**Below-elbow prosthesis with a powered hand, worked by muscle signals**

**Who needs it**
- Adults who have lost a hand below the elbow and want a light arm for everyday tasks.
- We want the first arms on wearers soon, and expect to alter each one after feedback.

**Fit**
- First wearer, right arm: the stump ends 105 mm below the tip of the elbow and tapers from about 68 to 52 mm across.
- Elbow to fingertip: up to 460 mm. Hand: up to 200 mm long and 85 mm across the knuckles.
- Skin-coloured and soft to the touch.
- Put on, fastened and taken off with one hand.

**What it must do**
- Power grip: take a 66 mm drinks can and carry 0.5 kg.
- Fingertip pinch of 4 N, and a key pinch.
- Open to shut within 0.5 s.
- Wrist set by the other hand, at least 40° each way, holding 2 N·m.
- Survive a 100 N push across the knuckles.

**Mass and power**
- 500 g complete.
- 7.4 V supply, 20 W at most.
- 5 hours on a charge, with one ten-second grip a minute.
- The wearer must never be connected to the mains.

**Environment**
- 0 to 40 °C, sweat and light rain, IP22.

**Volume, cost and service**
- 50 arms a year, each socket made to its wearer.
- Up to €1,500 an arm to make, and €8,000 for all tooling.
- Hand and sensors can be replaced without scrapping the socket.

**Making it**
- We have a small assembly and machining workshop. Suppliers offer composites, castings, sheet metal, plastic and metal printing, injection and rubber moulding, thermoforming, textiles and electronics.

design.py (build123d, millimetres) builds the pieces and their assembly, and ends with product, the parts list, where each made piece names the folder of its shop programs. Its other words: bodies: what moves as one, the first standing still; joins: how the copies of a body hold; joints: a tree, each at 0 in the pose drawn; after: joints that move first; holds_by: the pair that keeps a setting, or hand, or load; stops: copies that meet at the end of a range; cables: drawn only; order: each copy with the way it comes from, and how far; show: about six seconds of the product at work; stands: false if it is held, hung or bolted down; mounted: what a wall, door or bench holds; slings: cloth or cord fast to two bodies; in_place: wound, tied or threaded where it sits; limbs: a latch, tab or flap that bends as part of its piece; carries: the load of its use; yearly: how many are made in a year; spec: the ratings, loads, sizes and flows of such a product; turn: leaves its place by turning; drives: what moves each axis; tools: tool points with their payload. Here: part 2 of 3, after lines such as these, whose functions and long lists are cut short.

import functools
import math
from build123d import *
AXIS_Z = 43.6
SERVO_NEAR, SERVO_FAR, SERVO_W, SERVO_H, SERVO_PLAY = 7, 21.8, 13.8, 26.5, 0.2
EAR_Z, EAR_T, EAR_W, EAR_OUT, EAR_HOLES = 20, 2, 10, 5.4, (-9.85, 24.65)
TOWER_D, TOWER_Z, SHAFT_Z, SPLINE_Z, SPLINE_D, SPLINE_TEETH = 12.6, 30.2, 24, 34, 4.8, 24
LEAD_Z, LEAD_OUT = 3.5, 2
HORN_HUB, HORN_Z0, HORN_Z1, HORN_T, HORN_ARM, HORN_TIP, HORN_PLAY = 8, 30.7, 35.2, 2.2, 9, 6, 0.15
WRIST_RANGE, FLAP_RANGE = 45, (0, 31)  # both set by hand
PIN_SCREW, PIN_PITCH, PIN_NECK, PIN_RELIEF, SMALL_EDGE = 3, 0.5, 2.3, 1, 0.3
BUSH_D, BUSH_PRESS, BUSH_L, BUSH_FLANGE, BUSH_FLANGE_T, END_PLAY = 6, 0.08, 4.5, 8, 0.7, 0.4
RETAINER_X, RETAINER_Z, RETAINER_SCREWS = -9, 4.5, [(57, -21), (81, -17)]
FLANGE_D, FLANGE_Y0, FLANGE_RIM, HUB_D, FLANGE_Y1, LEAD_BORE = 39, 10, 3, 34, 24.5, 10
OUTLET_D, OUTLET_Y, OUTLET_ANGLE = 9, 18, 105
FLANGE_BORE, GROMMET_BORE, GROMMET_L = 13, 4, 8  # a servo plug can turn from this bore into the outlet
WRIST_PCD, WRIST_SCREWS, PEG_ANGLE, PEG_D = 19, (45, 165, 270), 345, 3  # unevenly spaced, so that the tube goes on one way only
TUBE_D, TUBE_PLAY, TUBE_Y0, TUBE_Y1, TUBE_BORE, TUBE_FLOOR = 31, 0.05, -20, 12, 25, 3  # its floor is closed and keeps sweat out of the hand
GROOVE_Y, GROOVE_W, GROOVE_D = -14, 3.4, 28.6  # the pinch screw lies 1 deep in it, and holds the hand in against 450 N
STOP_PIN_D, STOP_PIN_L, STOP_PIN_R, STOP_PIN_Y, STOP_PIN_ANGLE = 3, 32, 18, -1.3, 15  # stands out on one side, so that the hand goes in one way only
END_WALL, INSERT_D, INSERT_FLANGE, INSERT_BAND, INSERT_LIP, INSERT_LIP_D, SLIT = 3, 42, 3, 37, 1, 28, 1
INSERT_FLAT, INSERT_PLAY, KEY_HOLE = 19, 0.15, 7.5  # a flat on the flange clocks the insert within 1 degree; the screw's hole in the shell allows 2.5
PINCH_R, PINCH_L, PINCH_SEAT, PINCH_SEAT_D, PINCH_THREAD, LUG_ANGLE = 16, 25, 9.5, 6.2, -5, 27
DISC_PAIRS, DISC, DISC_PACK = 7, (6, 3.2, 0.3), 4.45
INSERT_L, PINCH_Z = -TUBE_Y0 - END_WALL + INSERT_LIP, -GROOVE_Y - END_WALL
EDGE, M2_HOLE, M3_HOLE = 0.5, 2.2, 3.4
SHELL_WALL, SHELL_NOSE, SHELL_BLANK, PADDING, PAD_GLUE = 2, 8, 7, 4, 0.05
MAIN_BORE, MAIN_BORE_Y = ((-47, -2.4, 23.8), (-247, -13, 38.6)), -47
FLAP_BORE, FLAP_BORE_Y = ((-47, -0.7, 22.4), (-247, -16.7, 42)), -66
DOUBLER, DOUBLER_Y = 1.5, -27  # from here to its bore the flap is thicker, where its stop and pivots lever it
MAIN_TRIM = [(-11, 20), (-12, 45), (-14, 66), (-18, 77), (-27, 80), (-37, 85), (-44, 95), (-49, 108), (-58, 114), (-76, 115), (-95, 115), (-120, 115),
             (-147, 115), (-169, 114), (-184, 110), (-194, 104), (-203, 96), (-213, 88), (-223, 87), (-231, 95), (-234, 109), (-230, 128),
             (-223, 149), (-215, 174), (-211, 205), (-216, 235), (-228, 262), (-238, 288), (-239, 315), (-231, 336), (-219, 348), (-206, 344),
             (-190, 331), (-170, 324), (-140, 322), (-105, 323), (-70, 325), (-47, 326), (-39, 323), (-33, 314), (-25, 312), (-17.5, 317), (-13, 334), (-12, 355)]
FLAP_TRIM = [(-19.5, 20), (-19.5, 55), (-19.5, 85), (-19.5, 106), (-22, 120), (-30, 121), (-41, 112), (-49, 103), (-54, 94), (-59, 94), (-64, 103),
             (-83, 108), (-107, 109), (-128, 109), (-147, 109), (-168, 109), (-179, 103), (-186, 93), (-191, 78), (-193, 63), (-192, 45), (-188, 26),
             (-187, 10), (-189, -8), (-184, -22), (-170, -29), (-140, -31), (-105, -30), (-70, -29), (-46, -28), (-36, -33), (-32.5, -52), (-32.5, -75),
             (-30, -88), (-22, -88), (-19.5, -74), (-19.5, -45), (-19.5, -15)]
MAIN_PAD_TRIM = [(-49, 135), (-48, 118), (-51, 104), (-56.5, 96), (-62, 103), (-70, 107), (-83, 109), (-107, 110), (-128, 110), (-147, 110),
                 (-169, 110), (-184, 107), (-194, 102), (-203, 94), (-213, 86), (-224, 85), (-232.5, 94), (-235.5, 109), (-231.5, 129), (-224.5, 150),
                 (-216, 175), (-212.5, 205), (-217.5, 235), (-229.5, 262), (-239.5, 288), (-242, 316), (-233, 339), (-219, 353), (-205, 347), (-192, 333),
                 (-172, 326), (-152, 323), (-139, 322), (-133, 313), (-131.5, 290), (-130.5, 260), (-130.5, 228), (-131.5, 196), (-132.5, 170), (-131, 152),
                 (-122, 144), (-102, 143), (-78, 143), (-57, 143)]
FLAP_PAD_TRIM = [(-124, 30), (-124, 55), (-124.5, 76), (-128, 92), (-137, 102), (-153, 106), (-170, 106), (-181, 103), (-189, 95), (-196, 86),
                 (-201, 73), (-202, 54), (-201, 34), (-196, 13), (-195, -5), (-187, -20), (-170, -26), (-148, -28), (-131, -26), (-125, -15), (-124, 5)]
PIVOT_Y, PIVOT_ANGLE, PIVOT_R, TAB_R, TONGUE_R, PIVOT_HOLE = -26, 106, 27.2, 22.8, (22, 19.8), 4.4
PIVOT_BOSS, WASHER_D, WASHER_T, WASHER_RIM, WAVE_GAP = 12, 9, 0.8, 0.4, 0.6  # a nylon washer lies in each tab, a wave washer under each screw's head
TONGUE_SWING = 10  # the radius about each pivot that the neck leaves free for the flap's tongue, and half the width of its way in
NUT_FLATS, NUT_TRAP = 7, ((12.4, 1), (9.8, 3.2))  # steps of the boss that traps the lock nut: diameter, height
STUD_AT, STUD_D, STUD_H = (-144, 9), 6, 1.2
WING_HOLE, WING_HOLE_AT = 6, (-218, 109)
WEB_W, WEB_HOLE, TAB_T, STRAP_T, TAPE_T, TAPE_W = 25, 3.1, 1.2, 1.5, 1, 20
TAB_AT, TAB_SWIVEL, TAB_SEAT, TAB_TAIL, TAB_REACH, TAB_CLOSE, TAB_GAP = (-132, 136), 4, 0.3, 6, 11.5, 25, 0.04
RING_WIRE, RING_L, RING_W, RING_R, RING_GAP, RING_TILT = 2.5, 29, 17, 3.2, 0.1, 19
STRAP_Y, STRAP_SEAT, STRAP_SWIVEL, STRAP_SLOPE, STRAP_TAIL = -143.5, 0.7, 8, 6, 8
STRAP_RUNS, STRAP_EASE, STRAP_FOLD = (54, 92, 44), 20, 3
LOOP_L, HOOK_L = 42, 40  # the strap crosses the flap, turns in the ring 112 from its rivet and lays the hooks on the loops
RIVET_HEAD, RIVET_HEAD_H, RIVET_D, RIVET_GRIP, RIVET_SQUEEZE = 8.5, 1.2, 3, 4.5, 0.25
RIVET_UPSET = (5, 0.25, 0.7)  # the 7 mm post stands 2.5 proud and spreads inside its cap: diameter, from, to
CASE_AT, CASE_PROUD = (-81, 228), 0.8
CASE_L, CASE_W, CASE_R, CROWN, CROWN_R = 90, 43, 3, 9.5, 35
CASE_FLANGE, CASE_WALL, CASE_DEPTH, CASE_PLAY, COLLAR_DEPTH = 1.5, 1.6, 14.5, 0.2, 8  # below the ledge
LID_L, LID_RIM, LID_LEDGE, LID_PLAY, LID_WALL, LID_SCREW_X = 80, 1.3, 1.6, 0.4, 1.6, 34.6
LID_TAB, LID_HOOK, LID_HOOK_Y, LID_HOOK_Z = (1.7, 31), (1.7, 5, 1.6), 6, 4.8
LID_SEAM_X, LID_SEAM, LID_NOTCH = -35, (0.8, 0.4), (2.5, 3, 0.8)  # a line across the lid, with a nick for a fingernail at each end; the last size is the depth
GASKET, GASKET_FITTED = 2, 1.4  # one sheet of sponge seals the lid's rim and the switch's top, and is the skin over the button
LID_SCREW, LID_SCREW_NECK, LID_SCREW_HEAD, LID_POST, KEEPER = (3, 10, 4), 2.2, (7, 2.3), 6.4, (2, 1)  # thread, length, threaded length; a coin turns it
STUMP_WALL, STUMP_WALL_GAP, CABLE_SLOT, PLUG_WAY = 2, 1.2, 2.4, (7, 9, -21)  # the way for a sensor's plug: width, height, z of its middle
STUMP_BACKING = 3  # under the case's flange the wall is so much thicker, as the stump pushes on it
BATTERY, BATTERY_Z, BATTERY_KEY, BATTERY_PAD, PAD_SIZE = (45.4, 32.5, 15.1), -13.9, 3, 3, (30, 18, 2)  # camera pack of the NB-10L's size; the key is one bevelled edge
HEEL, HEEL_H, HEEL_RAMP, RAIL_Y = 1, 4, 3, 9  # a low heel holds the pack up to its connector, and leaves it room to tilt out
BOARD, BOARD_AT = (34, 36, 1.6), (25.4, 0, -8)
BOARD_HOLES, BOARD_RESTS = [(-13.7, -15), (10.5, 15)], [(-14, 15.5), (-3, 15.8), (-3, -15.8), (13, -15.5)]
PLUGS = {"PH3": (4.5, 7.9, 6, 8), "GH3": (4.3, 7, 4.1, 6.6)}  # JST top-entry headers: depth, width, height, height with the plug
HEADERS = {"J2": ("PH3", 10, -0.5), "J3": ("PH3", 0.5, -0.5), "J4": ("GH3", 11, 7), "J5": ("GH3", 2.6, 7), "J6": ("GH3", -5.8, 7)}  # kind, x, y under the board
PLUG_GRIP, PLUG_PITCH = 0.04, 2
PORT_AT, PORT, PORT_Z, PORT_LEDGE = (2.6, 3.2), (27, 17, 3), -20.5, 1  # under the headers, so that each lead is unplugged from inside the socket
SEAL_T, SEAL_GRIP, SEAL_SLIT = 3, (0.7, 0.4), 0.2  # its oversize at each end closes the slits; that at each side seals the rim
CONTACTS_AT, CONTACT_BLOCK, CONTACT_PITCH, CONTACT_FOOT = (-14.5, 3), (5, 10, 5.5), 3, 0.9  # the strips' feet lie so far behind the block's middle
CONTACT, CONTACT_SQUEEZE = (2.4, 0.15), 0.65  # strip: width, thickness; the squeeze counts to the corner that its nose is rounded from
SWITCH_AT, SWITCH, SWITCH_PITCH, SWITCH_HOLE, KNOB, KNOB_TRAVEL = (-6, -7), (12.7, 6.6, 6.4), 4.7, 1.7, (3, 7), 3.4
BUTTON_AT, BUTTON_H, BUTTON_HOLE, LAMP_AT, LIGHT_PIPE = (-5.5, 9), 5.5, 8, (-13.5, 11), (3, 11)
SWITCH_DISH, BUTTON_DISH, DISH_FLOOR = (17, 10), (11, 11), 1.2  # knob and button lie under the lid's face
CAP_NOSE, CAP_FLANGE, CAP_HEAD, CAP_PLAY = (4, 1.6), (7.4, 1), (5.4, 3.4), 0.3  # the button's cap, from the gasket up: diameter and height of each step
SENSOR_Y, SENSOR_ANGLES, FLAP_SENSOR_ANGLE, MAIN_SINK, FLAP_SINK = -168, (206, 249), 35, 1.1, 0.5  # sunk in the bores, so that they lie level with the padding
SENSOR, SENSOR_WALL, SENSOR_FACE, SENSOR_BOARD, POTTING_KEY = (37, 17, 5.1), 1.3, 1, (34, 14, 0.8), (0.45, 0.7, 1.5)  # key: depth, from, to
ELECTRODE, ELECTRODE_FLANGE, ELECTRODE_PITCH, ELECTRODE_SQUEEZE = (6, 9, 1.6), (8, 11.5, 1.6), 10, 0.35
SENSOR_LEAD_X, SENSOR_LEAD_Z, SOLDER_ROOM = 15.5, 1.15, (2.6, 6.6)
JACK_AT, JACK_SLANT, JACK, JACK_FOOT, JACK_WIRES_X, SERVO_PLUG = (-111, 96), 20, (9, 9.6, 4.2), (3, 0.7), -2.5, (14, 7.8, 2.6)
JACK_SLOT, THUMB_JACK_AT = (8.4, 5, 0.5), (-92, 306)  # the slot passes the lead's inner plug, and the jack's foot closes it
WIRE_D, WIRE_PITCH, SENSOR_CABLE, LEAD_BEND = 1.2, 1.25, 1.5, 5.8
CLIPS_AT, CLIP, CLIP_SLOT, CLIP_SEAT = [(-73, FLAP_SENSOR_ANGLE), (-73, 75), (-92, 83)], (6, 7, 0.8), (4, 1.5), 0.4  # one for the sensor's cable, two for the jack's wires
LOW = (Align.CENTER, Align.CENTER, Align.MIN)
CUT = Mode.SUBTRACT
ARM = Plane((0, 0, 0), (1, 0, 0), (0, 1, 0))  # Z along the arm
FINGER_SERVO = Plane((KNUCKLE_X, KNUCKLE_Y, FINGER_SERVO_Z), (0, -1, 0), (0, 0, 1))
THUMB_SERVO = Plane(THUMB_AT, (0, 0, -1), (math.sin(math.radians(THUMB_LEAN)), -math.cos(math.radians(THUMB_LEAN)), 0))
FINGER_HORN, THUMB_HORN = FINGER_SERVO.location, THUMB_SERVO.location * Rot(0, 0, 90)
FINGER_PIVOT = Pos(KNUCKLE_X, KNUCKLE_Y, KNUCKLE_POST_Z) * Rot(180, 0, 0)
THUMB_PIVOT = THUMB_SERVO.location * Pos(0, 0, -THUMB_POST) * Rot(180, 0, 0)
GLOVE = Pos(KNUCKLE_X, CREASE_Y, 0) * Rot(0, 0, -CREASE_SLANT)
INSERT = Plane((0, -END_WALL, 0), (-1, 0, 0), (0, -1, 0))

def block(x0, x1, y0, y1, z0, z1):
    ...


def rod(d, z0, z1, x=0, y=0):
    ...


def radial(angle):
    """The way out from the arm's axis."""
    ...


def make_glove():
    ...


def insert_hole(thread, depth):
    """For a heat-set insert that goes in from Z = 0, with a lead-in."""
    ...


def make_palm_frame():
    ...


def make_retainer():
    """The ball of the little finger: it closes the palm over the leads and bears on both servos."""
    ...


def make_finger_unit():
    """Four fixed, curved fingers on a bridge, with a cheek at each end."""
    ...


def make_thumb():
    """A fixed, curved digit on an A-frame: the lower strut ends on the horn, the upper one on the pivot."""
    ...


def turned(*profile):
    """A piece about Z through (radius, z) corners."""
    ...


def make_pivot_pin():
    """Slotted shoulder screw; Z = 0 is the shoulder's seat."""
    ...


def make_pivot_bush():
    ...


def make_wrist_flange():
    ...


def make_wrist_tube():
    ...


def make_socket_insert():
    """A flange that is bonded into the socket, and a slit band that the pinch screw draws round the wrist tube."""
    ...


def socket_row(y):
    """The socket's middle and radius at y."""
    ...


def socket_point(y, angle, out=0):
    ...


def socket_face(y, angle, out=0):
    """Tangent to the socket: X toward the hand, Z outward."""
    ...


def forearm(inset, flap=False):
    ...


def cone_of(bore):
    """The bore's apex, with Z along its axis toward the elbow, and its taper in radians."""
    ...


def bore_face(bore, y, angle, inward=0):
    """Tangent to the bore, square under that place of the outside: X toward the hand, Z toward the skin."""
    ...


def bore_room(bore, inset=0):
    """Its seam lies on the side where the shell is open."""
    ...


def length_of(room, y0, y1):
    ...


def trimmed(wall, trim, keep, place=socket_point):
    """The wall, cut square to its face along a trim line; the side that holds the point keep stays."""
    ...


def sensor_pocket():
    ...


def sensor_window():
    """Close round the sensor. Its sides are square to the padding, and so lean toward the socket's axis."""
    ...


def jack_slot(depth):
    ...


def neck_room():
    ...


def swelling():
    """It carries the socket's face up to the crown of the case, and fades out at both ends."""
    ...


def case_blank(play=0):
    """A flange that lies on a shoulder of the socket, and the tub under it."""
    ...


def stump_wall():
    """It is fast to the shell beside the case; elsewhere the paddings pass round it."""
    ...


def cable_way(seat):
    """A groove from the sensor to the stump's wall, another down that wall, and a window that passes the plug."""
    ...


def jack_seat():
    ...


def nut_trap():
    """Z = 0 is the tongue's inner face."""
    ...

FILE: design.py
def nut_pocket():
    with BuildPart() as pocket:
        with BuildSketch():
            RegularPolygon((NUT_FLATS - PLUG_GRIP) / 2, 6, major_radius=False, rotation=30)
        extrude(amount=-7)
    return pocket.part


PIVOTS = [Plane(socket_row(PIVOT_Y)[0], (0, 1, 0), radial(PIVOT_ANGLE + half)) for half in (0, 180)]
TAB = socket_face(*TAB_AT, TAB_SEAT).location * Rot(0, 0, TAB_SWIVEL - 90)  # X round the socket toward the flap
RING = TAB * Pos(TAB_REACH, 0, 2 * TAB_T) * Rot(0, RING_TILT, 0)
STRAP = Pos(socket_point(STRAP_Y, 270, STRAP_SEAT)) * Rot(0, 0, -90 - STRAP_SWIVEL) * Rot(180, 0, 0) * Rot(0, -STRAP_SLOPE, 0)
CASE = socket_face(*CASE_AT, CASE_PROUD).offset(-CROWN)
OPENING = LID_L / 2 - LID_LEDGE, CASE_W / 2 - LID_RIM - LID_LEDGE  # of the case: half length, half width
STUMP_X = -CASE_L / 2 - CASE_PLAY - STUMP_WALL
BACKING_X = STUMP_X + STUMP_WALL + STUMP_BACKING
JACKS = [socket_face(*JACK_AT, 0.3).location * Rot(0, 0, JACK_SLANT), socket_face(*THUMB_JACK_AT, 0.3).location * Rot(0, 0, 180)]
CLIPS = [bore_face(FLAP_BORE, *at, CLIP_SEAT).location for at in CLIPS_AT]
RIVETED = [(TAB, 2 * TAB_T + TAB_GAP - RIVET_SQUEEZE), (STRAP, STRAP_T - RIVET_SQUEEZE)]  # seat, and the webbing under the cap
RIVETS = [seat * Pos(0, 0, thick) for seat, thick in RIVETED]
SENSORS = [*(bore_face(MAIN_BORE, SENSOR_Y, angle, -MAIN_SINK).location for angle in SENSOR_ANGLES), bore_face(FLAP_BORE, SENSOR_Y, FLAP_SENSOR_ANGLE, -FLAP_SINK).location]


@functools.cache
def make_main_shell():
    end_wall = -END_WALL - INSERT_FLANGE
    with BuildPart() as shell:
        add(forearm(0))
        fillet(shell.edges().sort_by(Axis.Y)[-1], SHELL_NOSE)
        add(length_of(forearm(SHELL_BLANK), -300, end_wall), mode=CUT)
        add(trimmed(shell.part.solid(), MAIN_TRIM, socket_point(-100, 180, -1)), mode=Mode.REPLACE)
        add([CASE * swelling(), JACKS[1] * jack_seat(), *(seat * rod(12, -2, 0) for seat, _ in RIVETED)])
        add(neck_room(), mode=CUT)
        add(length_of(bore_room(MAIN_BORE), -300, MAIN_BORE_Y), mode=CUT)
        # The case's window has a collar, which is bonded to it; the stump's wall closes the collar's end.
        with BuildSketch(CASE), Locations((-CASE_R, 0)):
            Rectangle(CASE_L - 2 * CASE_R + 1, CASE_W + 1)
        extrude(amount=-COLLAR_DEPTH)
        add(stump_wall())
        add(CASE * case_blank(CASE_PLAY), mode=CUT)
        add(CASE * block(BACKING_X, 0, -OPENING[1], OPENING[1], -CASE_DEPTH, 0), mode=CUT)
        # End wall: the insert's way and its seat with a flat, way for the wrist tube, track of its stop pin, and a hole for the pinch screw
        seat_d = INSERT_D + 2 * INSERT_PLAY
        add(rod(seat_d, 0, -CASE_AT[0]).cut(block(-seat_d, seat_d, INSERT_FLAT + INSERT_PLAY, seat_d, 0, INSERT_FLANGE)).moved(INSERT.location), mode=CUT)
        add(ARM * rod(TUBE_D + 0.6, -10, 1), mode=CUT)
        with BuildSketch(ARM.offset(1)):
            with BuildLine():
                track = CenterArc((0, 0), STOP_PIN_R + 0.6, -STOP_PIN_ANGLE - WRIST_RANGE, 2 * WRIST_RANGE)
                Polyline(track @ 1, (0, 0), track @ 0)
            make_face()
            for end in (-WRIST_RANGE, WRIST_RANGE):
                Rectangle(STOP_PIN_R + 0.6, STOP_PIN_D, rotation=end - STOP_PIN_ANGLE, align=(Align.MIN, Align.CENTER))
        extrude(amount=-END_WALL - 2, mode=CUT)
        add(rod(KEY_HOLE, -30, -PINCH_SEAT, -PINCH_R, GROOVE_Y), mode=CUT)
        # Pivot bosses with the seats of their washers
        for pivot in PIVOTS:
            add(pivot * rod(PIVOT_BOSS, TAB_R - WASHER_RIM, PIVOT_R - 1.2))
            add([pivot * hole for hole in (rod(PIVOT_HOLE, 15, 35), rod(WASHER_D + 0.2, 15, TAB_R), rod(WASHER_D + 0.5, PIVOT_R - WAVE_GAP, 35))], mode=CUT)
        with BuildSketch(PIVOTS[1]):
            SlotCenterPoint((0, TONGUE_SWING), (0, 0), 2 * TONGUE_SWING)
        extrude(amount=TAB_R - WASHER_RIM, both=True, mode=CUT)
        # Rivet heads, sensors and cables lie sunk in the wall
        add([rivet * hole for rivet in RIVETS for hole in (rod(RIVET_D + 0.3, -9, 1), rod(RIVET_HEAD + 0.7, -9, -RIVET_GRIP))], mode=CUT)
        add([seat * sensor_pocket() for seat in SENSORS[:2]], mode=CUT)
        add([cut for seat in SENSORS[:2] for cut in cable_way(seat)], mode=CUT)
        add([JACKS[1] * jack_slot(5), socket_face(*WING_HOLE_AT) * rod(WING_HOLE, -8, 4)], mode=CUT)
    return shell.part


@functools.cache
def make_flap():
    stud_r = (STUD_D ** 2 / 4 + STUD_H ** 2) / (2 * STUD_H)
    with BuildPart() as flap:
        add(forearm(0, True))
        add(forearm(SHELL_BLANK, True), mode=CUT)
        add(trimmed(flap.part.solid(), FLAP_TRIM, socket_point(-124, 20, -1)), mode=Mode.REPLACE)
        add(length_of(forearm(SHELL_WALL + DOUBLER, True), FLAP_BORE_Y, -5), mode=CUT)
        add(length_of(forearm(SHELL_WALL, True), DOUBLER_Y, -5), mode=CUT)
        add(length_of(bore_room(FLAP_BORE), -300, FLAP_BORE_Y), mode=CUT)
        add([JACKS[0] * jack_seat(), *(clip * block(-CLIP[0] / 2, CLIP[0] / 2, -CLIP[1] / 2, CLIP[1] / 2, -1.5, 0) for clip in CLIPS),
             socket_face(*STUD_AT, STUD_H - stud_r) * Solid.make_sphere(stud_r, angle1=30)])
        # Each tongue has a flat for the nylon washer and traps its lock nut, so that the friction is set from outside.
        for pivot in PIVOTS:
            add([pivot * rod(10, TONGUE_R[1], TONGUE_R[0]), pivot.offset(TONGUE_R[1]) * nut_trap()])
            add([pivot * block(-PIVOT_BOSS / 2 - 0.6, PIVOT_BOSS, -20, 20, TONGUE_R[0], 30), pivot.offset(TONGUE_R[1]) * nut_pocket(), pivot * rod(PIVOT_HOLE, 15, 30)], mode=CUT)
        add([JACKS[0] * jack_slot(6), SENSORS[2] * sensor_pocket()], mode=CUT)
    return flap.part


def padding(bore, trim, middle, sensors):
    """Sheet foam, laid into a bore. Each sensor has a window, and its cable a slit from there to the front edge."""
    def place(y, angle, out):
        return bore_face(bore, y, angle, -out).origin
    with BuildPart() as sheet:
        add(bore_room(bore, PAD_GLUE))
        add(bore_room(bore, PAD_GLUE + PADDING), mode=CUT)
        add(trimmed(sheet.part.solid(), trim, place(SENSOR_Y, middle, -PADDING / 2), place), mode=Mode.REPLACE)
        add([seat * cut for seat in sensors for cut in (sensor_window(), block(0, 60, -CABLE_SLOT / 2, CABLE_SLOT / 2, -3, 9))], mode=CUT)
    return sheet.part


@functools.cache
def make_main_padding():
    """A tongue of it runs on past the stump's wall, and closes the split between the shells."""
    return padding(MAIN_BORE, MAIN_PAD_TRIM, 210, SENSORS[:2])


@functools.cache
def make_flap_padding():
    return padding(FLAP_BORE, FLAP_PAD_TRIM, 20, SENSORS[2:])


def end_pad_seat():
    """The middle of the bore on the stump's wall, with Z toward the elbow, and the radius inside the padding there."""
    apex, taper = cone_of(MAIN_BORE)
    wall = Plane(CASE.from_local_coords((STUMP_X, 0, 0)), CASE.y_dir, -CASE.x_dir)
    middle = wall.intersect(Axis(apex.origin, apex.z_dir))
    return wall.shift_origin(middle).location, round((middle - apex.origin).length * math.tan(taper) - PADDING, 1)


def make_end_pad():
    with BuildPart() as pad:
        Cylinder(end_pad_seat()[1], PADDING, align=LOW)
    return pad.part


# ---- Webbing. A run is a straight length, or a fold (degrees up, inside radius); X along the webbing, Z through it.

TAB_DROP = (2 * TAB_T - TAB_GAP - 2 * 1.5 * TAB_T * (1 - math.cos(math.radians(TAB_CLOSE)))) / math.sin(math.radians(TAB_CLOSE))
TAB_BACK = TAB_REACH - 3 * TAB_T * math.sin(math.radians(TAB_CLOSE)) - TAB_DROP * math.cos(math.radians(TAB_CLOSE))
TAB_RUNS = [TAB_TAIL + TAB_REACH, (180 + TAB_CLOSE, TAB_T), TAB_DROP, (-TAB_CLOSE, TAB_T), TAB_BACK + TAB_TAIL]
STRAP_PATH = [STRAP_TAIL + STRAP_RUNS[0], (-STRAP_SLOPE, STRAP_EASE), STRAP_RUNS[1], (-180, STRAP_FOLD), STRAP_RUNS[2]]
TAIL_CORNER = 5


def run_starts(runs, thick, tail):
    """Where each run begins, on the webbing's underside."""
    places = [Pos(-tail, 0, 0)]
    for run in runs:
        if isinstance(run, tuple):
            centre = Pos(0, 0, thick + run[1] if run[0] > 0 else -run[1])
            places.append(places[-1] * centre * Rot(0, -run[0], 0) * centre.inverse())
        else:
            places.append(places[-1] * Pos(run, 0, 0))
    return places


def webbing(runs, thick, tail, clipped_ends):
    places = run_starts(runs, thick, tail)
    with BuildPart() as strip:
        with BuildSketch(Plane.XZ):
            with BuildLine():
                for z in (0, thick):
                    marks = [(place * Pos(0, 0, z)).position for place in places]
                    for run, place, a, b in zip(runs, places, marks, marks[1:]):
                        if isinstance(run, tuple):
                            TangentArc((a.X, a.Z), (b.X, b.Z), tangent=(place.x_axis.direction.X, place.x_axis.direction.Z))
                        else:
                            Line((a.X, a.Z), (b.X, b.Z))
                for place in (places[0], places[-1]):
                    a, b = place.position, (place * Pos(0, 0, thick)).position
                    Line((a.X, a.Z), (b.X, b.Z))
            make_face()
        extrude(amount=WEB_W / 2, both=True)
        with BuildSketch():
            for side in (1, -1):
                Polygon(*[(-tail, side * (WEB_W / 2 - TAIL_CORNER)), (TAIL_CORNER - tail, side * WEB_W / 2), (-tail, side * WEB_W / 2)][::side], align=None)
        extrude(amount=clipped_ends * thick + 0.1, mode=CUT)
        Cylinder(WEB_HOLE / 2, 6 * thick, mode=CUT)
    return strip.part


def make_ring_tab():
    return webbing(TAB_RUNS, TAB_T, TAB_TAIL, 2)


def make_strap():
    return webbing(STRAP_PATH, STRAP_T, STRAP_TAIL, 1)


def tape(length):
    with BuildPart() as patch:
        with BuildSketch():
            RectangleRounded(length, TAPE_W, 2, align=(Align.MIN, Align.CENTER))
        extrude(amount=TAPE_T)
    return patch.part


def make_loop_tape():
    return tape(LOOP_L)


def make_hook_tape():
    return tape(HOOK_L)


def make_strap_ring():
    """Wire, bent to a rectangle; its ends meet in the tab's fold, on the Y axis."""
    half = RING_L / 2
    with BuildPart() as ring:
        with BuildLine() as path:
            FilletPolyline((0, RING_GAP / 2), (0, half), (RING_W, half), (RING_W, -half), (0, -half), (0, -RING_GAP / 2), radius=RING_R)
        with BuildSketch(Plane((0, RING_GAP / 2, 0), z_dir=(0, 1, 0))):
            Circle(RING_WIRE / 2)
        sweep(path=path.line)
    return ring.part


# ---- Battery case and electrics

ON_BOARD = Pos(*BOARD_AT) * Pos(0, 0, BOARD[2])
SWITCH_XY, BUTTON_XY, LAMP_XY, PORT_XY = ((BOARD_AT[0] + x, BOARD_AT[1] + y) for x, y in (SWITCH_AT, BUTTON_AT, LAMP_AT, PORT_AT))
BATTERY_X, BATTERY_TOP = BATTERY[0] / 2 + HEEL - OPENING[0], BATTERY_Z + BATTERY[2]
PAD_Z, LID_SCREW_Z = BATTERY_TOP + 0.7 * BATTERY_PAD, CROWN - LID_SCREW_HEAD[1]
KEEPER_Z = LID_SCREW_Z - LID_WALL - KEEPER[1] / 2
CAP_STOP_Z = GASKET_FITTED + CAP_NOSE[1] + CAP_FLANGE[1]
TAB_END = -LID_L / 2 - LID_TAB[0]


def crown(sink=0):
    return Plane.YZ * rod(2 * (CROWN_R - sink), -CASE_L, CASE_L, 0, CROWN - CROWN_R).rotate(Axis((0, CROWN - CROWN_R, 0), (0, 0, 1)), -90)


def lid_outline(play):
    with BuildSketch() as outline:
        RectangleRounded(LID_L - 2 * play, CASE_W - 2 * (LID_RIM + play), 1)
        with Locations((-LID_L / 2, 0)):
            RectangleRounded(2 * (LID_TAB[0] - play), LID_TAB[1] - 2 * play, 0.8)
    return outline.sketch


def lid_hooks(play=0):
    long, wide, high = LID_HOOK
    return [block(TAB_END + LID_PLAY - long - play, TAB_END + 1, y - wide / 2 - play, y + wide / 2 + play, LID_HOOK_Z - 2 * play, LID_HOOK_Z + high)
            for y in (LID_HOOK_Y, -LID_HOOK_Y)]


def battery_key(play=0):
    """The wedge that the pack's bevelled edge leaves, along X from its middle."""
    side, leg = BATTERY[1] / 2, BATTERY_KEY - play
    with BuildPart() as key:
        with BuildSketch(Plane.YZ):
            Polygon((side - leg - 1.5, -1.5), (side + 2.5, -1.5), (side + 2.5, leg + 2.5), align=None)
        extrude(amount=BATTERY[0] / 2, both=True)
    return key.part


@functools.cache
def make_case():
    (long, wide), floor, front = OPENING, -CASE_DEPTH, CASE_L / 2 - 2
    side, battery_end = BATTERY[1] / 2 + CASE_PLAY, BATTERY_X + BATTERY[0] / 2
    with BuildPart() as case:
        add(case_blank())
        add(crown(), mode=Mode.INTERSECT)
        with BuildSketch():
            add(lid_outline(0))
        extrude(amount=CROWN, mode=CUT)
        add([block(-long, long, -wide, wide, floor, 0), block(0, front, -wide, wide, floor, -CASE_FLANGE), *lid_hooks(0.3)], mode=CUT)
        # The pack lies on two rails between four guides; one guide pair has a wedge, so that it goes in one way only.
        add([block(-long, battery_end, y - 0.8, y + 0.8, floor, BATTERY_Z) for y in (-RAIL_Y, RAIL_Y)])
        add([block(x - 0.8, x + 0.8, *sorted((s * side, s * wide)), floor, -2) for x in (BATTERY_X - 14, BATTERY_X + 10) for s in (1, -1)])
        add((Pos(BATTERY_X, 0, BATTERY_Z) * battery_key(0.4)) & block(BATTERY_X - 14, BATTERY_X + 10, 0, wide, floor, 0))
        # The heel's ramp wedges the pack against its contacts as it goes down.
        with BuildSketch(Plane.XZ):
            Polygon((-long, floor), (HEEL - long, floor), (HEEL - long, BATTERY_Z + HEEL_H), (-long, BATTERY_Z + HEEL_H + HEEL_RAMP), align=None)
        extrude(amount=RAIL_Y, both=True)
        # Post of the lid screw, on which the lid stops; bosses and rests of the board; collar of the port
        add([rod(LID_POST, -4.2, GASKET_FITTED, LID_SCREW_X), block(LID_SCREW_X, front, -LID_POST / 2, LID_POST / 2, -4.2, 0)])
        with BuildSketch(Plane.XY.offset(floor)), Locations(BOARD_AT[:2]):
            with Locations(*BOARD_HOLES):
                Circle(2.7)
            with Locations(*BOARD_RESTS):
                Circle(1.5)
        extrude(amount=BOARD_AT[2] - floor)
        for grow, low, high, mode in ((CASE_WALL, PORT_Z - EDGE, floor, Mode.ADD), (0, PORT_Z - EDGE, PORT_Z + SEAL_T, CUT), (-PORT_LEDGE, PORT_Z, floor, CUT)):
            with BuildSketch(Plane.XY.offset(low)), Locations(PORT_XY):
                RectangleRounded(PORT[0] + 2 * grow, PORT[1] + 2 * grow, PORT[2] + grow)
            extrude(amount=high - low, mode=mode)
        chamfer(case.faces().sort_by(Axis.Z)[0].inner_wires()[0].edges(), EDGE)
        add([*(Pos(*BOARD_AT) * Pos(*hole) * insert_hole(2, 5) for hole in BOARD_HOLES), Pos(LID_SCREW_X, 0, GASKET_FITTED) * insert_hole(3, 4.8)], mode=CUT)
    return case.part


def knob_slot():
    with BuildSketch() as slot, Locations(SWITCH_XY):
        RectangleRounded(KNOB[0] + KNOB_TRAVEL + 1, KNOB[0] + 1, 0.8)
    return slot.sketch

@functools.cache
def make_lid():
    """In the case's coordinates. It hooks under the frame at the elbow's end, and its screw draws it down on its post."""
    under, dishes = Plane.XY.offset(GASKET_FITTED), ((SWITCH_XY, SWITCH_DISH), (BUTTON_XY, BUTTON_DISH))
    with BuildPart() as hollow:
        add(block(1 - OPENING[0], OPENING[0] - 1, 1 - OPENING[1], OPENING[1] - 1, 0, CROWN))
        add(crown(LID_WALL), mode=Mode.INTERSECT)
        # What stays of it: ribs that press the pack's pad, and the walls of the dishes, the light pipe and the screw
        add([block(-LID_L, LID_L, y - 0.8, y + 0.8, PAD_Z, CROWN) for y in (-7, 0, 7)], mode=CUT)
        with BuildSketch():
            for at, (long, wide) in dishes:
                with Locations(at):
                    RectangleRounded(long + 2 * DISH_FLOOR, wide + 2 * DISH_FLOOR, 4.5 + DISH_FLOOR)
            with Locations(LAMP_XY):
                Circle(LIGHT_PIPE[0] / 2 + LID_WALL)
            with Locations((LID_SCREW_X, 0)):
                Circle(LID_SCREW_HEAD[0] / 2 + LID_WALL)
        extrude(amount=CROWN, mode=CUT)
    with BuildPart() as lid:
        with BuildSketch(under):
            add(lid_outline(LID_PLAY))
        extrude(amount=CROWN)
        add(crown(), mode=Mode.INTERSECT)
        add(hollow.part, mode=CUT)
        add(lid_hooks())
        add(block(LID_SEAM_X - LID_SEAM[0] / 2, LID_SEAM_X + LID_SEAM[0] / 2, -CASE_W, CASE_W, 0, CROWN).cut(crown(LID_SEAM[1])), mode=CUT)
        with BuildSketch(), Locations((LID_SEAM_X, 0)), GridLocations(0, CASE_W - 2 * LID_RIM, 1, 2):
            Rectangle(LID_NOTCH[0], 2 * LID_NOTCH[1])
        add(extrude(amount=CROWN, mode=Mode.PRIVATE).cut(crown(LID_NOTCH[2])), mode=CUT)
        # Main switch and teach button are sunk in dishes, where a fingertip reaches them and a sleeve doesn't.
        for (at, size), z in zip(dishes, (GASKET_FITTED, CAP_STOP_Z)):
            with BuildSketch(Plane.XY.offset(z + DISH_FLOOR)), Locations(at):
                RectangleRounded(*size, 4.5)
        extrude(amount=CROWN, mode=CUT)
        extrude(knob_slot(), amount=CROWN, mode=CUT)
        add([rod(BUTTON_HOLE, 0, CAP_STOP_Z, *BUTTON_XY), rod(CAP_HEAD[0] + 2 * CAP_PLAY, 0, CROWN, *BUTTON_XY), rod(LIGHT_PIPE[0] + 0.2, 0, CROWN, *LAMP_XY)], mode=CUT)
        add([rod(d, z0, z1, LID_SCREW_X) for d, z0, z1 in ((LID_SCREW_HEAD[0] + 0.6, LID_SCREW_Z, CROWN), (LID_SCREW[0] + 0.2, 0, CROWN),
                                                           (LID_SCREW_NECK + 1.6 * KEEPER[1], 0, LID_SCREW_Z - LID_WALL))], mode=CUT)
    return lid.part


def make_button_cap():
    """It works the teach button through the unbroken gasket, which holds its flange up against the lid."""
    with BuildPart() as cap:
        z = 0
        for d, high in (CAP_NOSE, CAP_FLANGE, CAP_HEAD):
            add(rod(d, z, z + high))
            z += high
        chamfer(cap.edges().sort_by(Axis.Z)[-1], EDGE)
    return cap.part


def make_lid_gasket():
    """Closed-cell silicone sponge, as cut. It also covers the board while the lid is on."""
    with BuildPart() as gasket:
        with BuildSketch():
            RectangleRounded(LID_L - 2 * LID_PLAY, CASE_W - 2 * (LID_RIM + LID_PLAY), 1)
            with Locations((BATTERY_X + 0.5, 0)):
                RectangleRounded(BATTERY[0] + 1, BATTERY[1] + 1, 1, mode=CUT)
            add(knob_slot(), mode=CUT)
            with Locations(LAMP_XY):
                Circle(LIGHT_PIPE[0] / 2, mode=CUT)
            with Locations((LID_SCREW_X, 0)):
                Circle(LID_POST / 2, mode=CUT)
        extrude(amount=-GASKET)
    return gasket.part


def make_port_seal():
    """Soft sheet, pressed into the port by hand. Each lead goes in sideways through a slit, which the port's wall squeezes shut."""
    with BuildPart() as seal:
        with BuildSketch():
            RectangleRounded(PORT[0] + 2 * SEAL_GRIP[0], PORT[1] + 2 * SEAL_GRIP[1], PORT[2] + SEAL_GRIP[0])
            for kind, x, y in HEADERS.values():
                leads, d = (1, SENSOR_CABLE) if kind == "GH3" else (3, WIRE_D)
                with Locations((x - PORT_AT[0], y - PORT_AT[1])), GridLocations(PLUG_PITCH, 0, leads, 1):
                    Circle(d / 2, mode=CUT)
                    Rectangle(SEAL_SLIT, PORT[1], align=(Align.CENTER, Align.MIN if y > PORT_AT[1] else Align.MAX), mode=CUT)
        extrude(amount=SEAL_T)
    return seal.part


def make_battery_pad():
    with BuildPart() as pad:
        with BuildSketch():
            RectangleRounded(*PAD_SIZE)
        extrude(amount=BATTERY_PAD)
    return pad.part


def make_controller_board():
    with BuildPart() as board:
        with BuildSketch():
            Rectangle(*BOARD[:2])
            with Locations(*BOARD_HOLES):
                Circle(M2_HOLE / 2, mode=CUT)
            with Locations(SWITCH_AT), GridLocations(SWITCH_PITCH, 0, 3, 1):
                Circle(SWITCH_HOLE / 2, mode=CUT)
        extrude(amount=BOARD[2])
    return board.part


def make_sensor_board():
    with BuildPart() as board:
        Box(*SENSOR_BOARD, align=LOW)
    return board.part


SENSOR_BOARD_Z = SENSOR[2] - SENSOR_FACE - ELECTRODE_FLANGE[2] + ELECTRODE_SQUEEZE


def sensor_hollow(top):
    """The housing's room up to that height: a key groove runs round it, and a notch lets the cable in."""
    depth, key_from, key_to = POTTING_KEY
    with BuildPart() as hollow:
        with BuildSketch():
            Rectangle(SENSOR[0] - 2 * SENSOR_WALL, SENSOR[1] - 2 * SENSOR_WALL)
        extrude(amount=top)
        with BuildSketch(Plane.XY.offset(key_from)):
            RectangleRounded(SENSOR[0] - 2 * (SENSOR_WALL - depth), SENSOR[1] - 2 * (SENSOR_WALL - depth), 1.2)
        extrude(amount=key_to - key_from)
        add(block(SENSOR[0] / 2 - SENSOR_WALL, SENSOR[0] / 2, -SENSOR_CABLE, SENSOR_CABLE, 0, SENSOR_BOARD_Z - SENSOR_BOARD[2]))
    return hollow.part


def make_sensor_housing():
    """Its ledge sets the board, which squeezes the electrodes' flanges; the ledge is relieved over the cable's solder joints."""
    with BuildPart() as housing:
        with BuildSketch():
            RectangleRounded(*SENSOR[:2], 2)
        extrude(amount=SENSOR[2])
        fillet(housing.edges().group_by(Axis.Z)[-1], 1.5)
        add(sensor_hollow(SENSOR_BOARD_Z), mode=CUT)
        add(Pos(SENSOR_LEAD_X, 0) * Solid.make_box(*SOLDER_ROOM, SENSOR[2] - SENSOR_FACE, Plane((-SOLDER_ROOM[0] / 2, -SOLDER_ROOM[1] / 2, 0))), mode=CUT)
        for (w, h, _), play, top in ((ELECTRODE_FLANGE, 1, SENSOR[2] - SENSOR_FACE), (ELECTRODE, 0.4, SENSOR[2])):
            with BuildSketch():
                with GridLocations(ELECTRODE_PITCH, 0, 3, 1):
                    RectangleRounded(w + play, h + play, 1.5 + play / 2)
            extrude(amount=top, mode=CUT)
    return housing.part


def make_potting():
    """Cured while a jig holds the board down. It seals parts and cable, and its key and the shell behind it bear the electrodes' push."""
    with BuildPart() as potting:
        add(sensor_hollow(SENSOR_BOARD_Z - SENSOR_BOARD[2]))
        add(Plane.YZ * rod(SENSOR_CABLE, SENSOR_LEAD_X - 1, SENSOR[0] / 2, 0, SENSOR_LEAD_Z), mode=CUT)
    return potting.part


def make_electrode():
    """Carbon-filled silicone: the flange lies on a gilt pad of the board, the nose on the skin."""
    with BuildPart() as electrode:
        with BuildSketch():
            RectangleRounded(*ELECTRODE_FLANGE[:2], 1.5)
        extrude(amount=ELECTRODE_FLANGE[2])
        with BuildSketch(Plane.XY.offset(ELECTRODE_FLANGE[2])):
            RectangleRounded(*ELECTRODE[:2], 1.5)
        extrude(amount=ELECTRODE[2])
        fillet(electrode.edges().group_by(Axis.Z)[-1], 0.6)
    return electrode.part


# ---- Bought parts

def spline_outline():
    with BuildSketch() as outline:
        Polygon(*[Vector(SPLINE_D / 2 - 0.25 * (k % 2), 0).rotate(Axis.Z, 180 * k / SPLINE_TEETH) for k in range(2 * SPLINE_TEETH)], align=None)
    return outline.sketch


def make_servo_case():
    with BuildPart() as case:
        with BuildSketch():
            with Locations((-SERVO_NEAR, 0)):
                RectangleRounded(SERVO_NEAR + SERVO_FAR, SERVO_W, 1, align=(Align.MIN, Align.CENTER))
        extrude(amount=SERVO_H)
        with BuildSketch(Plane.XY.offset(EAR_Z)):
            with Locations((-SERVO_NEAR - EAR_OUT, 0)):
                RectangleRounded(SERVO_NEAR + SERVO_FAR + 2 * EAR_OUT, EAR_W, 2, align=(Align.MIN, Align.CENTER))
            with Locations(*[(x, 0) for x in EAR_HOLES]):
                Circle(M2_HOLE / 2, mode=CUT)
        extrude(amount=EAR_T)
        add([rod(TOWER_D, SERVO_H, TOWER_Z), rod(9, SERVO_H, SERVO_H + 2, 8.5), block(-SERVO_NEAR - LEAD_OUT, 0, -2.4, 2.4, LEAD_Z - 1.2, LEAD_Z + 1.2)])
        add(rod(SPLINE_D + 0.25, SHAFT_Z, TOWER_Z), mode=CUT)
    return case.part


def make_servo_output():
    with BuildPart() as output:
        add(rod(SPLINE_D + 0.2, SHAFT_Z + 0.05, TOWER_Z + 0.2))
        with BuildSketch(Plane.XY.offset(TOWER_Z + 0.2)):
            add(spline_outline())
        extrude(amount=SPLINE_Z - TOWER_Z - 0.2)
        add(rod(2, SPLINE_Z - 6, SPLINE_Z), mode=CUT)
    return output.part


def make_horn():
    with BuildPart() as horn:
        with BuildSketch(Plane.XY.offset(HORN_Z1)):
            SlotCenterPoint((-HORN_ARM / 2, 0), (0, 0), HORN_TIP)
        extrude(amount=-HORN_T)
        add(rod(HORN_HUB, HORN_Z0, HORN_Z1))
        with BuildSketch(Plane.XY.offset(SPLINE_Z)):
            add(spline_outline())
        extrude(amount=HORN_Z0 - SPLINE_Z, mode=CUT)
        with Locations((0, 0, HORN_Z1), (-HORN_ARM, 0, HORN_Z1)):
            Hole(M2_HOLE / 2)
    return horn.part


def screw(d, length, head, drive):
    """head: the head's outline from the shank outward and up; drive: "cross", or the key's size."""
    top = head[-1][1]
    with BuildPart() as part:
        add(turned((0, -length), (0.38 * d, -length), (d / 2, 0.12 * d - length), *head, (0, top)))
        with BuildSketch(Plane.XY.offset(top)):
            if drive == "cross":
                Rectangle(d, d / 4)
                Rectangle(d / 4, d)
            else:
                RegularPolygon(drive / 2, 6, major_radius=False)
        extrude(amount=-0.4 * d, mode=CUT)
    return part.part


def make_m2_screw(length):
    return screw(2, length, [(1, 0), (2, 0), (2, 0.7), (1.7, 1.25), (1.2, 1.6)], "cross")


def make_lid_screw():
    """Captive: an O-ring on its neck keeps it in the lid, and seals it."""
    (d, long, threaded), (head, high), neck = LID_SCREW, LID_SCREW_HEAD, LID_SCREW_NECK / 2
    with BuildPart() as part:
        add(turned((0, -long), (d / 2 - SMALL_EDGE, -long), (d / 2, SMALL_EDGE - long), (d / 2, threaded - long), (neck, threaded - long), (neck, 0),
                   (head / 2, 0), (head / 2, high - SMALL_EDGE), (head / 2 - SMALL_EDGE, high), (0, high)))
        add(block(-head, head, -0.9, 0.9, high - 1.2, high), mode=CUT)
    return part.part


def make_keeper_ring():
    with BuildPart() as ring:
        Torus(sum(KEEPER) / 2, KEEPER[1] / 2)
    return ring.part


def make_m3_screw(length):
    return screw(3, length, [(1.5, 0), (2.75, 0), (2.75, 2.7), (2.5, 3)], 2.5)


def make_disc_springs():
    """The pairs stand in series, with a rim on the seat and a bore under the screw's head, and are drawn 0.2 into that."""
    outer, bore, thick, step = *DISC[:2], 2 * DISC[2], (DISC_PACK + 0.2) / DISC_PAIRS
    with BuildPart() as pack:
        add(sleeve(outer, bore, 0, DISC_PAIRS * step))
        add([turned((outer / 2 + 0.1, z - step + thick), (outer / 2 + 0.1, z + step - thick), (bore / 2 + thick, z)) for z in (k * step for k in range(1, DISC_PAIRS + 1, 2))], mode=CUT)
    return pack.part


def make_flap_screw():
    return screw(4, 16, [(2, 0), (3.8, 0), (3.8, 0.35), (3.4, 0.9), (2.6, 1.7), (1.55, 2.2)], 2.5)


def sleeve(outer, bore, z0, z1):
    return turned((bore / 2, z0), (outer / 2, z0), (outer / 2, z1), (bore / 2, z1))


def make_lock_nut():
    with BuildPart() as nut:
        with BuildSketch():
            RegularPolygon(NUT_FLATS / 2, 6, major_radius=False)
        extrude(amount=3.2)
        add(turned((0, 3.2), (3.3, 3.2), (3.3, 4.5), (2.8, 5), (0, 5)))
        Cylinder(2, 12, mode=CUT)
    return nut.part


def make_stop_pin():
    r, end = STOP_PIN_D / 2, STOP_PIN_L / 2
    return turned((0, -end), (r - 0.2, -end), (r, 0.6 - end), (r, end - 0.6), (r - 0.2, end), (0, end))


def make_rivet_cap():
    """Z = 0 is the face that bears on the webbing."""
    r, (upset, low, high) = RIVET_HEAD / 2, RIVET_UPSET
    return turned((0, high), (upset / 2, high), (upset / 2, low), (RIVET_D / 2, low), (RIVET_D / 2, 0), (r, 0), (r, 0.7), (r - 0.5, RIVET_HEAD_H),
                  (r - 1.2, RIVET_HEAD_H), (r - 1.4, 0.9), (0, 0.9))


def make_rivet_post():
    """As set."""
    r, foot, (upset, low, high) = RIVET_HEAD / 2, -RIVET_GRIP, RIVET_UPSET
    return turned((0, foot - 0.8), (r - 0.4, foot - 0.8), (r, foot - 0.4), (r, foot), (RIVET_D / 2, foot), (RIVET_D / 2, low), (upset / 2, low), (upset / 2, high), (0, high))


def make_battery():
    """Its three contact pads lie in the +X end, off the middle, under a groove for a fingernail."""
    long, wide, high = BATTERY
    with BuildPart() as pack:
        Box(*BATTERY, align=LOW)
        fillet(pack.edges().filter_by(Axis.X).group_by(Axis.Z)[-1], 1.5)
        add([battery_key(), block(long / 2 - 1, long / 2, -10, 10, high - 2.7, high - 1.2)], mode=CUT)
    return pack.part


def make_contact_block():
    with BuildPart() as housing:
        Box(*CONTACT_BLOCK, align=LOW)
        with Locations((CONTACT_FOOT + (CONTACT[1] - CONTACT_BLOCK[0]) / 2, 0, 0)), GridLocations(0, CONTACT_PITCH, 1, 3):
            Box(CONTACT_BLOCK[0], CONTACT[0] + 0.2, CONTACT_BLOCK[2] - 0.6, align=LOW, mode=CUT)
    return housing.part


def make_battery_contact():
    """A strip that is bent over like a hairpin, and slopes so that the pack wipes down past it; drawn free."""
    wide, thick = CONTACT
    nose = BATTERY_X + BATTERY[0] / 2 - CONTACT_SQUEEZE - BOARD_AT[0] - CONTACTS_AT[0]
    with BuildPart() as strip:
        with BuildSketch(Plane.XZ):
            with BuildLine():
                FilletPolyline((CONTACT_FOOT, 0), (CONTACT_FOOT, 4.7), (-2, 4.7), (nose, 1.4), (nose + 0.55, 0.9), radius=0.6)
            trace(line_width=thick)
        extrude(amount=wide / 2, both=True)
    return strip.part


def make_header(kind):
    """JST top-entry header, with the slot for its plug's key."""
    deep, wide, high, _ = PLUGS[kind]
    with BuildPart() as header:
        Box(deep, wide, high, align=LOW)
        add([block(0.5 - deep / 2, deep / 2 - 0.8, 0.6 - wide / 2, wide / 2 - 0.6, 1.2, high), block(0, deep / 2, -1, 1, 2, high)], mode=CUT)
    return header.part


def make_plug(kind):
    deep, wide, _, high = PLUGS[kind]
    half = (wide + PLUG_GRIP) / 2 - 0.6
    with BuildPart() as plug:
        add([block(0.5 - deep / 2, deep / 2 - 0.8, -half, half, 1.2, high), block(0, deep / 2 - 0.1, -0.9, 0.9, 2.2, high)])
    return plug.part


def make_light_pipe():
    r, long = LIGHT_PIPE[0] / 2, LIGHT_PIPE[1]
    return turned((0, -long), (r - SMALL_EDGE, -long), (r, SMALL_EDGE - long), (r, 0), (0, 0))


def make_servo_jack():
    """Shrouded three-pin socket, 2.54 pitch, on a foot, with its wires leaving downward."""
    long, wide, high = JACK
    with BuildPart() as jack:
        Box(*JACK, align=LOW)
        add(block(-long / 2 - JACK_FOOT[0], 0, -wide / 2, wide / 2, 0, JACK_FOOT[1]))
        add(block(-1, long, (PLUG_GRIP - SERVO_PLUG[1]) / 2, (SERVO_PLUG[1] - PLUG_GRIP) / 2, (high - SERVO_PLUG[2]) / 2, (high + SERVO_PLUG[2]) / 2), mode=CUT)
    return jack.part


def make_servo_plug():
    long, wide, high = SERVO_PLUG
    with BuildPart() as plug:
        add(block(0, long, -wide / 2, wide / 2, -high / 2, high / 2))
        chamfer(plug.edges().filter_by(Axis.X).group_by(Axis.Z)[-1], 0.6)
        with Locations(Pos(7.5, 0, high / 2)):
            with GridLocations(0, 2.54, 1, 3):
                Box(2.5, 1.4, 1, mode=CUT)
    return plug.part


def make_main_switch():
    with BuildPart() as switch:
        Box(*SWITCH, align=LOW)
        with Locations((KNOB_TRAVEL / 2, 0, SWITCH[2])):
            Box(KNOB[0], KNOB[0], KNOB[1], align=LOW)
    return switch.part


def make_teach_button():
    with BuildPart() as button:
        Box(6, 6, 3.6, align=LOW)
        Cylinder(1.75, BUTTON_H, align=LOW)
    return button.part


def make_grommet():
    """Split, so that it goes round the leads; drawn before the outlet squeezes it on them."""
    r, bore = OUTLET_D / 2 + 0.2, GROMMET_BORE / 2
    with BuildPart() as grommet:
        add(turned((bore, -GROMMET_L), (r - 0.6, -GROMMET_L), (r, 1 - GROMMET_L), (r, 0), (bore + 0.8, 0), (bore, -0.8)))
        add(block(0, r, -0.05, 0.05, -GROMMET_L, 0), mode=CUT)
    return grommet.part


def make_cable_clip():
    """A hook on a pad; the cable goes in from the side."""
    (long, wide, thick), (slot, gap) = CLIP, CLIP_SLOT
    with BuildPart() as clip:
        Box(*CLIP, align=LOW)
        add(block(-long / 3, long / 3, -slot / 2 - thick, slot / 2 + thick, thick, gap + 2 * thick))
        add([block(-long, long, -slot / 2, slot / 2, thick, thick + gap), block(-long, long, 0, wide, thick, thick + 0.6 * gap)], mode=CUT)
    return clip.part


def header_place(name):
    """Under the board, with Z into the socket and the row of pins along the case."""
    return CASE.location * Pos(*BOARD_AT) * Pos(*HEADERS[name][1:]) * Rot(180, 0, 90)


def headers_of(kind):
    return [header_place(name) for name, header in HEADERS.items() if header[0] == kind]


BOARD_TOP = CASE.location * ON_BOARD
SERVOS, HORNS = [FINGER_SERVO.location, THUMB_SERVO.location], [FINGER_HORN, THUMB_HORN]
RETAINER_SEATS = [Plane((RETAINER_X, y, z), z_dir=(-1, 0, 0)).location for y, z in RETAINER_SCREWS]
WRIST_SEATS = [Plane(radial(a) * WRIST_PCD / 2, z_dir=(0, -1, 0)).location for a in WRIST_SCREWS]
BOARD_SEATS = [BOARD_TOP * Pos(x, y, 0) for x, y in BOARD_HOLES]
EAR_SEATS = [servo * Pos(x, 0, EAR_Z) for servo in SERVOS for x in EAR_HOLES]
PINCH = INSERT.location * Pos(PINCH_R, PINCH_SEAT, PINCH_Z) * Rot(-90, 0, 0)
OUTLET = Plane((0, OUTLET_Y, 0), (0, 1, 0), radial(OUTLET_ANGLE)).location
STRAP_MARKS = [STRAP * place * Pos(2, 0, STRAP_T) for place in run_starts(STRAP_PATH, STRAP_T, STRAP_TAIL)]
UP = Pos(0, 0, AXIS_Z)

if __name__ == "__main__":
    servo_case, servo_output, horn = make_servo_case(), make_servo_output(), make_horn()
    m2_screw, m3_screw, flap_screw, lock_nut = make_m2_screw(5), make_m3_screw(20), make_flap_screw(), make_lock_nut()
    m2_insert, m3_insert = sleeve(3, 2, -3, 0), sleeve(4, 3, -5, 0)
    nylon_washer, wave_washer = sleeve(WASHER_D, 4.3, 0, WASHER_T), sleeve(WASHER_D, 4.3, -WAVE_GAP - 0.2, 0)
    housing, sensor_board, electrode, potting = make_sensor_housing(), make_sensor_board(), make_electrode(), make_potting()
    assembly = Compound(children=[
        UP * make_main_shell(),  # Main shell-1
        UP * make_main_padding(),  # Main padding-1
        UP * end_pad_seat()[0] * make_end_pad(),  # End pad-1
        UP * make_flap(),  # Flap-1
        UP * make_flap_padding(),  # Flap padding-1
        *[UP * p.location * Pos(0, 0, PIVOT_R) * flap_screw for p in PIVOTS],  # Flap screw
        *[UP * p.location * Pos(0, 0, TONGUE_R[0]) * nylon_washer for p in PIVOTS],  # Nylon washer
        *[UP * p.location * Pos(0, 0, PIVOT_R) * wave_washer for p in PIVOTS],  # Wave washer
        *[UP * p.location * Pos(0, 0, TONGUE_R[1]) * Rot(180, 0, 30) * lock_nut for p in PIVOTS],  # Lock nut
        UP * TAB * make_ring_tab(),  # Ring tab-1
        UP * RING * make_strap_ring(),  # Strap ring-1
        UP * STRAP * make_strap(),  # Strap-1
        *[UP * place * make_loop_tape() for place in (STRAP_MARKS[0] * Pos(2 * STRAP_TAIL, 0, 0), STRAP_MARKS[2])],  # Loop tape
        UP * STRAP_MARKS[4] * make_hook_tape(),  # Hook tape-1
        *[UP * place * make_rivet_cap() for place in RIVETS],  # Rivet cap
        *[UP * place * make_rivet_post() for place in RIVETS],  # Rivet post
        UP * INSERT.location * make_socket_insert(),  # Socket insert-1
        UP * PINCH * make_disc_springs(),  # Disc springs-1
        UP * PINCH * Pos(0, 0, DISC_PACK) * make_m3_screw(PINCH_L),  # Pinch screw-1
        UP * ARM.location * make_wrist_tube(),  # Wrist tube-1
        UP * Plane((0, STOP_PIN_Y, 0), (0, 1, 0), radial(STOP_PIN_ANGLE)).location * Pos(0, 0, STOP_PIN_R - STOP_PIN_L / 2) * make_stop_pin(),  # Stop pin-1
        UP * ARM.location * make_wrist_flange(),  # Wrist flange-1
        UP * OUTLET * Pos(0, 0, HUB_D / 2) * make_grommet(),  # Grommet-1
        *[UP * place * Pos(0, 0, TUBE_FLOOR - TUBE_Y1) * m3_screw for place in WRIST_SEATS],  # Wrist screw
        *[UP * place * Pos(0, 0, -FLANGE_Y1) * m3_insert for place in WRIST_SEATS],  # M3 insert
        *[UP * place * m3_insert for place in (FINGER_PIVOT, THUMB_PIVOT)],  # M3 insert
        UP * make_palm_frame(),  # Palm frame-1
        UP * make_retainer(),  # Retainer-1
        UP * make_finger_unit(),  # Finger unit-1
        UP * make_thumb(),  # Thumb-1
        *[UP * place * servo_case for place in SERVOS],  # Servo
        *[UP * place * servo_output for place in HORNS],  # Servo output
        *[UP * place * horn for place in HORNS],  # Horn
        *[UP * place * Pos(x, 0, HORN_Z1) * m2_screw for place in HORNS for x in (0, -HORN_ARM)],  # Horn screw
        *[UP * place * Pos(0, 0, EAR_T) * m2_screw for place in EAR_SEATS],  # Ear screw
        *[UP * place * Pos(0, 0, 2) * m2_screw for place in RETAINER_SEATS],  # Retainer screw
        *[UP * place * Pos(-HORN_ARM, 0, HORN_Z1 - HORN_T) * m2_insert for place in HORNS],  # M2 insert
        *[UP * place * m2_insert for place in EAR_SEATS + RETAINER_SEATS],  # M2 insert
        *[UP * place * Pos(0, 0, -BOARD[2]) * m2_insert for place in BOARD_SEATS],  # M2 insert
        UP * CASE.location * Pos(LID_SCREW_X, 0, GASKET_FITTED) * sleeve(4, 3, -4, 0),  # Lid insert-1
        *[UP * place * make_pivot_pin() for place in (FINGER_PIVOT, THUMB_PIVOT)],  # Pivot pin
        *[UP * place * Pos(0, 0, END_PLAY) * make_pivot_bush() for place in (FINGER_PIVOT, THUMB_PIVOT)],  # Pivot bush
        UP * GLOVE * make_glove(),  # Glove-1
        UP * CASE.location * make_case(),  # Case-1
        UP * CASE.location * make_lid(),  # Lid-1
        UP * CASE.location * Pos(0, 0, GASKET_FITTED) * make_lid_gasket(),  # Lid gasket-1
        UP * CASE.location * Pos(*BUTTON_XY, GASKET_FITTED) * make_button_cap(),  # Button cap-1
        UP * CASE.location * Pos(LID_SCREW_X, 0, LID_SCREW_Z) * make_lid_screw(),  # Lid screw-1
        UP * CASE.location * Pos(LID_SCREW_X, 0, KEEPER_Z) * make_keeper_ring(),  # Keeper ring-1
        UP * CASE.location * Pos(BATTERY_X, 0, PAD_Z - BATTERY_PAD) * make_battery_pad(),  # Battery pad-1
        UP * CASE.location * Pos(BATTERY_X, 0, BATTERY_Z) * make_battery(),  # Battery-1
        UP * BOARD_TOP * Pos(0, 0, -BOARD[2]) * make_controller_board(),  # Controller board-1
        *[UP * place * make_m2_screw(4) for place in BOARD_SEATS],  # Board screw
        UP * BOARD_TOP * Pos(*SWITCH_AT) * make_main_switch(),  # Main switch-1
        UP * BOARD_TOP * Pos(*BUTTON_AT) * make_teach_button(),  # Teach button-1
        UP * CASE.location * Pos(*LAMP_XY, CROWN - 2) * make_light_pipe(),  # Light pipe-1
        UP * CASE.location * Pos(*PORT_XY, PORT_Z) * make_port_seal(),  # Port seal-1
        UP * BOARD_TOP * Pos(*CONTACTS_AT) * make_contact_block(),  # Battery header-1
        *[UP * BOARD_TOP * Pos(*CONTACTS_AT) * Pos(0, k * CONTACT_PITCH) * make_battery_contact() for k in (-1, 0, 1)],  # Battery contact
        *[UP * place * make_header("PH3") for place in headers_of("PH3")],  # Servo header
        *[UP * place * make_plug("PH3") for place in headers_of("PH3")],  # Servo lead plug
        *[UP * place * make_header("GH3") for place in headers_of("GH3")],  # Sensor header
        *[UP * place * make_plug("GH3") for place in headers_of("GH3")],  # Sensor plug
        *[UP * place * make_servo_jack() for place in JACKS],  # Servo jack
        *[UP * place * Pos(-1, 0, JACK[2] / 2) * make_servo_plug() for place in JACKS],  # Servo plug
        *[UP * place * make_cable_clip() for place in CLIPS],  # Cable clip
        *[UP * place * housing for place in SENSORS],  # Sensor housing
        *[UP * place * Pos(0, 0, SENSOR_BOARD_Z) * Rot(180, 0, 0) * sensor_board for place in SENSORS],  # Sensor board
        *[UP * place * Pos(k * ELECTRODE_PITCH, 0, SENSOR_BOARD_Z) * electrode for place in SENSORS for k in (-1, 0, 1)],  # Electrode
        *[UP * place * potting for place in SENSORS],  # Potting
    ])


def spot(place, *xyz):
    """A point of a place, in the product's frame."""
    return tuple((UP * place * Pos(*xyz)).position)


def way(place, *xyz):
    return tuple((place * Pos(*xyz)).position - place.position)


def copies(name, *numbers):
    return [f"{name}-{n}" for n in numbers]


def put(names, toward, travel):
    return {"put": [names] if isinstance(names, str) else names, "from": toward, "travel": travel}


def station(body, place, at, heading, across=(0, 1, 0), pitch=WIRE_PITCH):
    """A point on a lead's way: its heading, and the step from one wire to the next."""
    return body, Vector(spot(place, *at)), Vector(way(place, *heading)).normalized(), Vector(way(place, *across)).normalized() * pitch


def over_socket(body, y, angle, out, turn):
    """A station over the socket's face, heading toward the elbow and so many degrees round it."""
    return station(body, socket_face(y, angle, out).location * Rot(0, 0, -turn), (0, 0, 0), (-1, 0, 0))


def lead(colours, stations, d=WIRE_D):
    return [{"d": d, "finish": f"{colour} plastic", "through": [[body, tuple(at + step * (k - (len(colours) - 1) / 2)), tuple(heading)] for body, at, heading, step in stations]}
            for k, colour in enumerate(colours)]


HAND, F, T, C = Pos(), *SERVOS, CASE.location
X, Y, Z, BACK, DOWN = (1, 0, 0), (0, 1, 0), (0, 0, 1), (-1, 0, 0), (0, 0, -1)
ELBOW, PALMWARD = (0, -1, 0), (0, -1, 0)
RED_LEAD, BLUE_LEAD = ("#1c1c1c", "#d02a3a", "#f2f2f2"), ("#3fa878", "#2850b0", "#e6d84a")


def to_plug(name, heading):
    """From under the case, on that heading, round one bend and straight through the port's seal."""
    kind, x, y = HEADERS[name]
    place, ahead = C * Pos(BOARD_AT[0] + x, BOARD_AT[1] + y), Vector(heading).normalized()
    return [station("socket", place, Vector(0, 0, PORT_Z - LEAD_BEND) - ahead * LEAD_BEND, ahead, Z, PLUG_PITCH),
            *(station("socket", place, (0, 0, z), Z, -ahead, PLUG_PITCH) for z in (PORT_Z, BOARD_AT[2] - PLUGS[kind][3]))]


def through_clip(k):
    return [station("flap", CLIPS[k], (x, 0, CLIP[2] + CLIP_SLOT[1] / 2), X, (0, -1, 0)) for x in (-CLIP[0] / 3, CLIP[0] / 3)]


def service_loop(k, name):
    """From a clip of the flap toward the hinge, and back to the case: it pays out when the flap opens."""
    _, x, y = HEADERS[name]
    middle = C * Pos(BOARD_AT[0] + x + LEAD_BEND, y, PORT_Z - 2 * LEAD_BEND)
    return [*through_clip(k), station("socket", middle, (0, 0, -LEAD_BEND), X, (0, -1, 0)), station("socket", middle, (LEAD_BEND, 0, 0), Z, (2, -1, 0), PLUG_PITCH),
            *to_plug(name, BACK)]
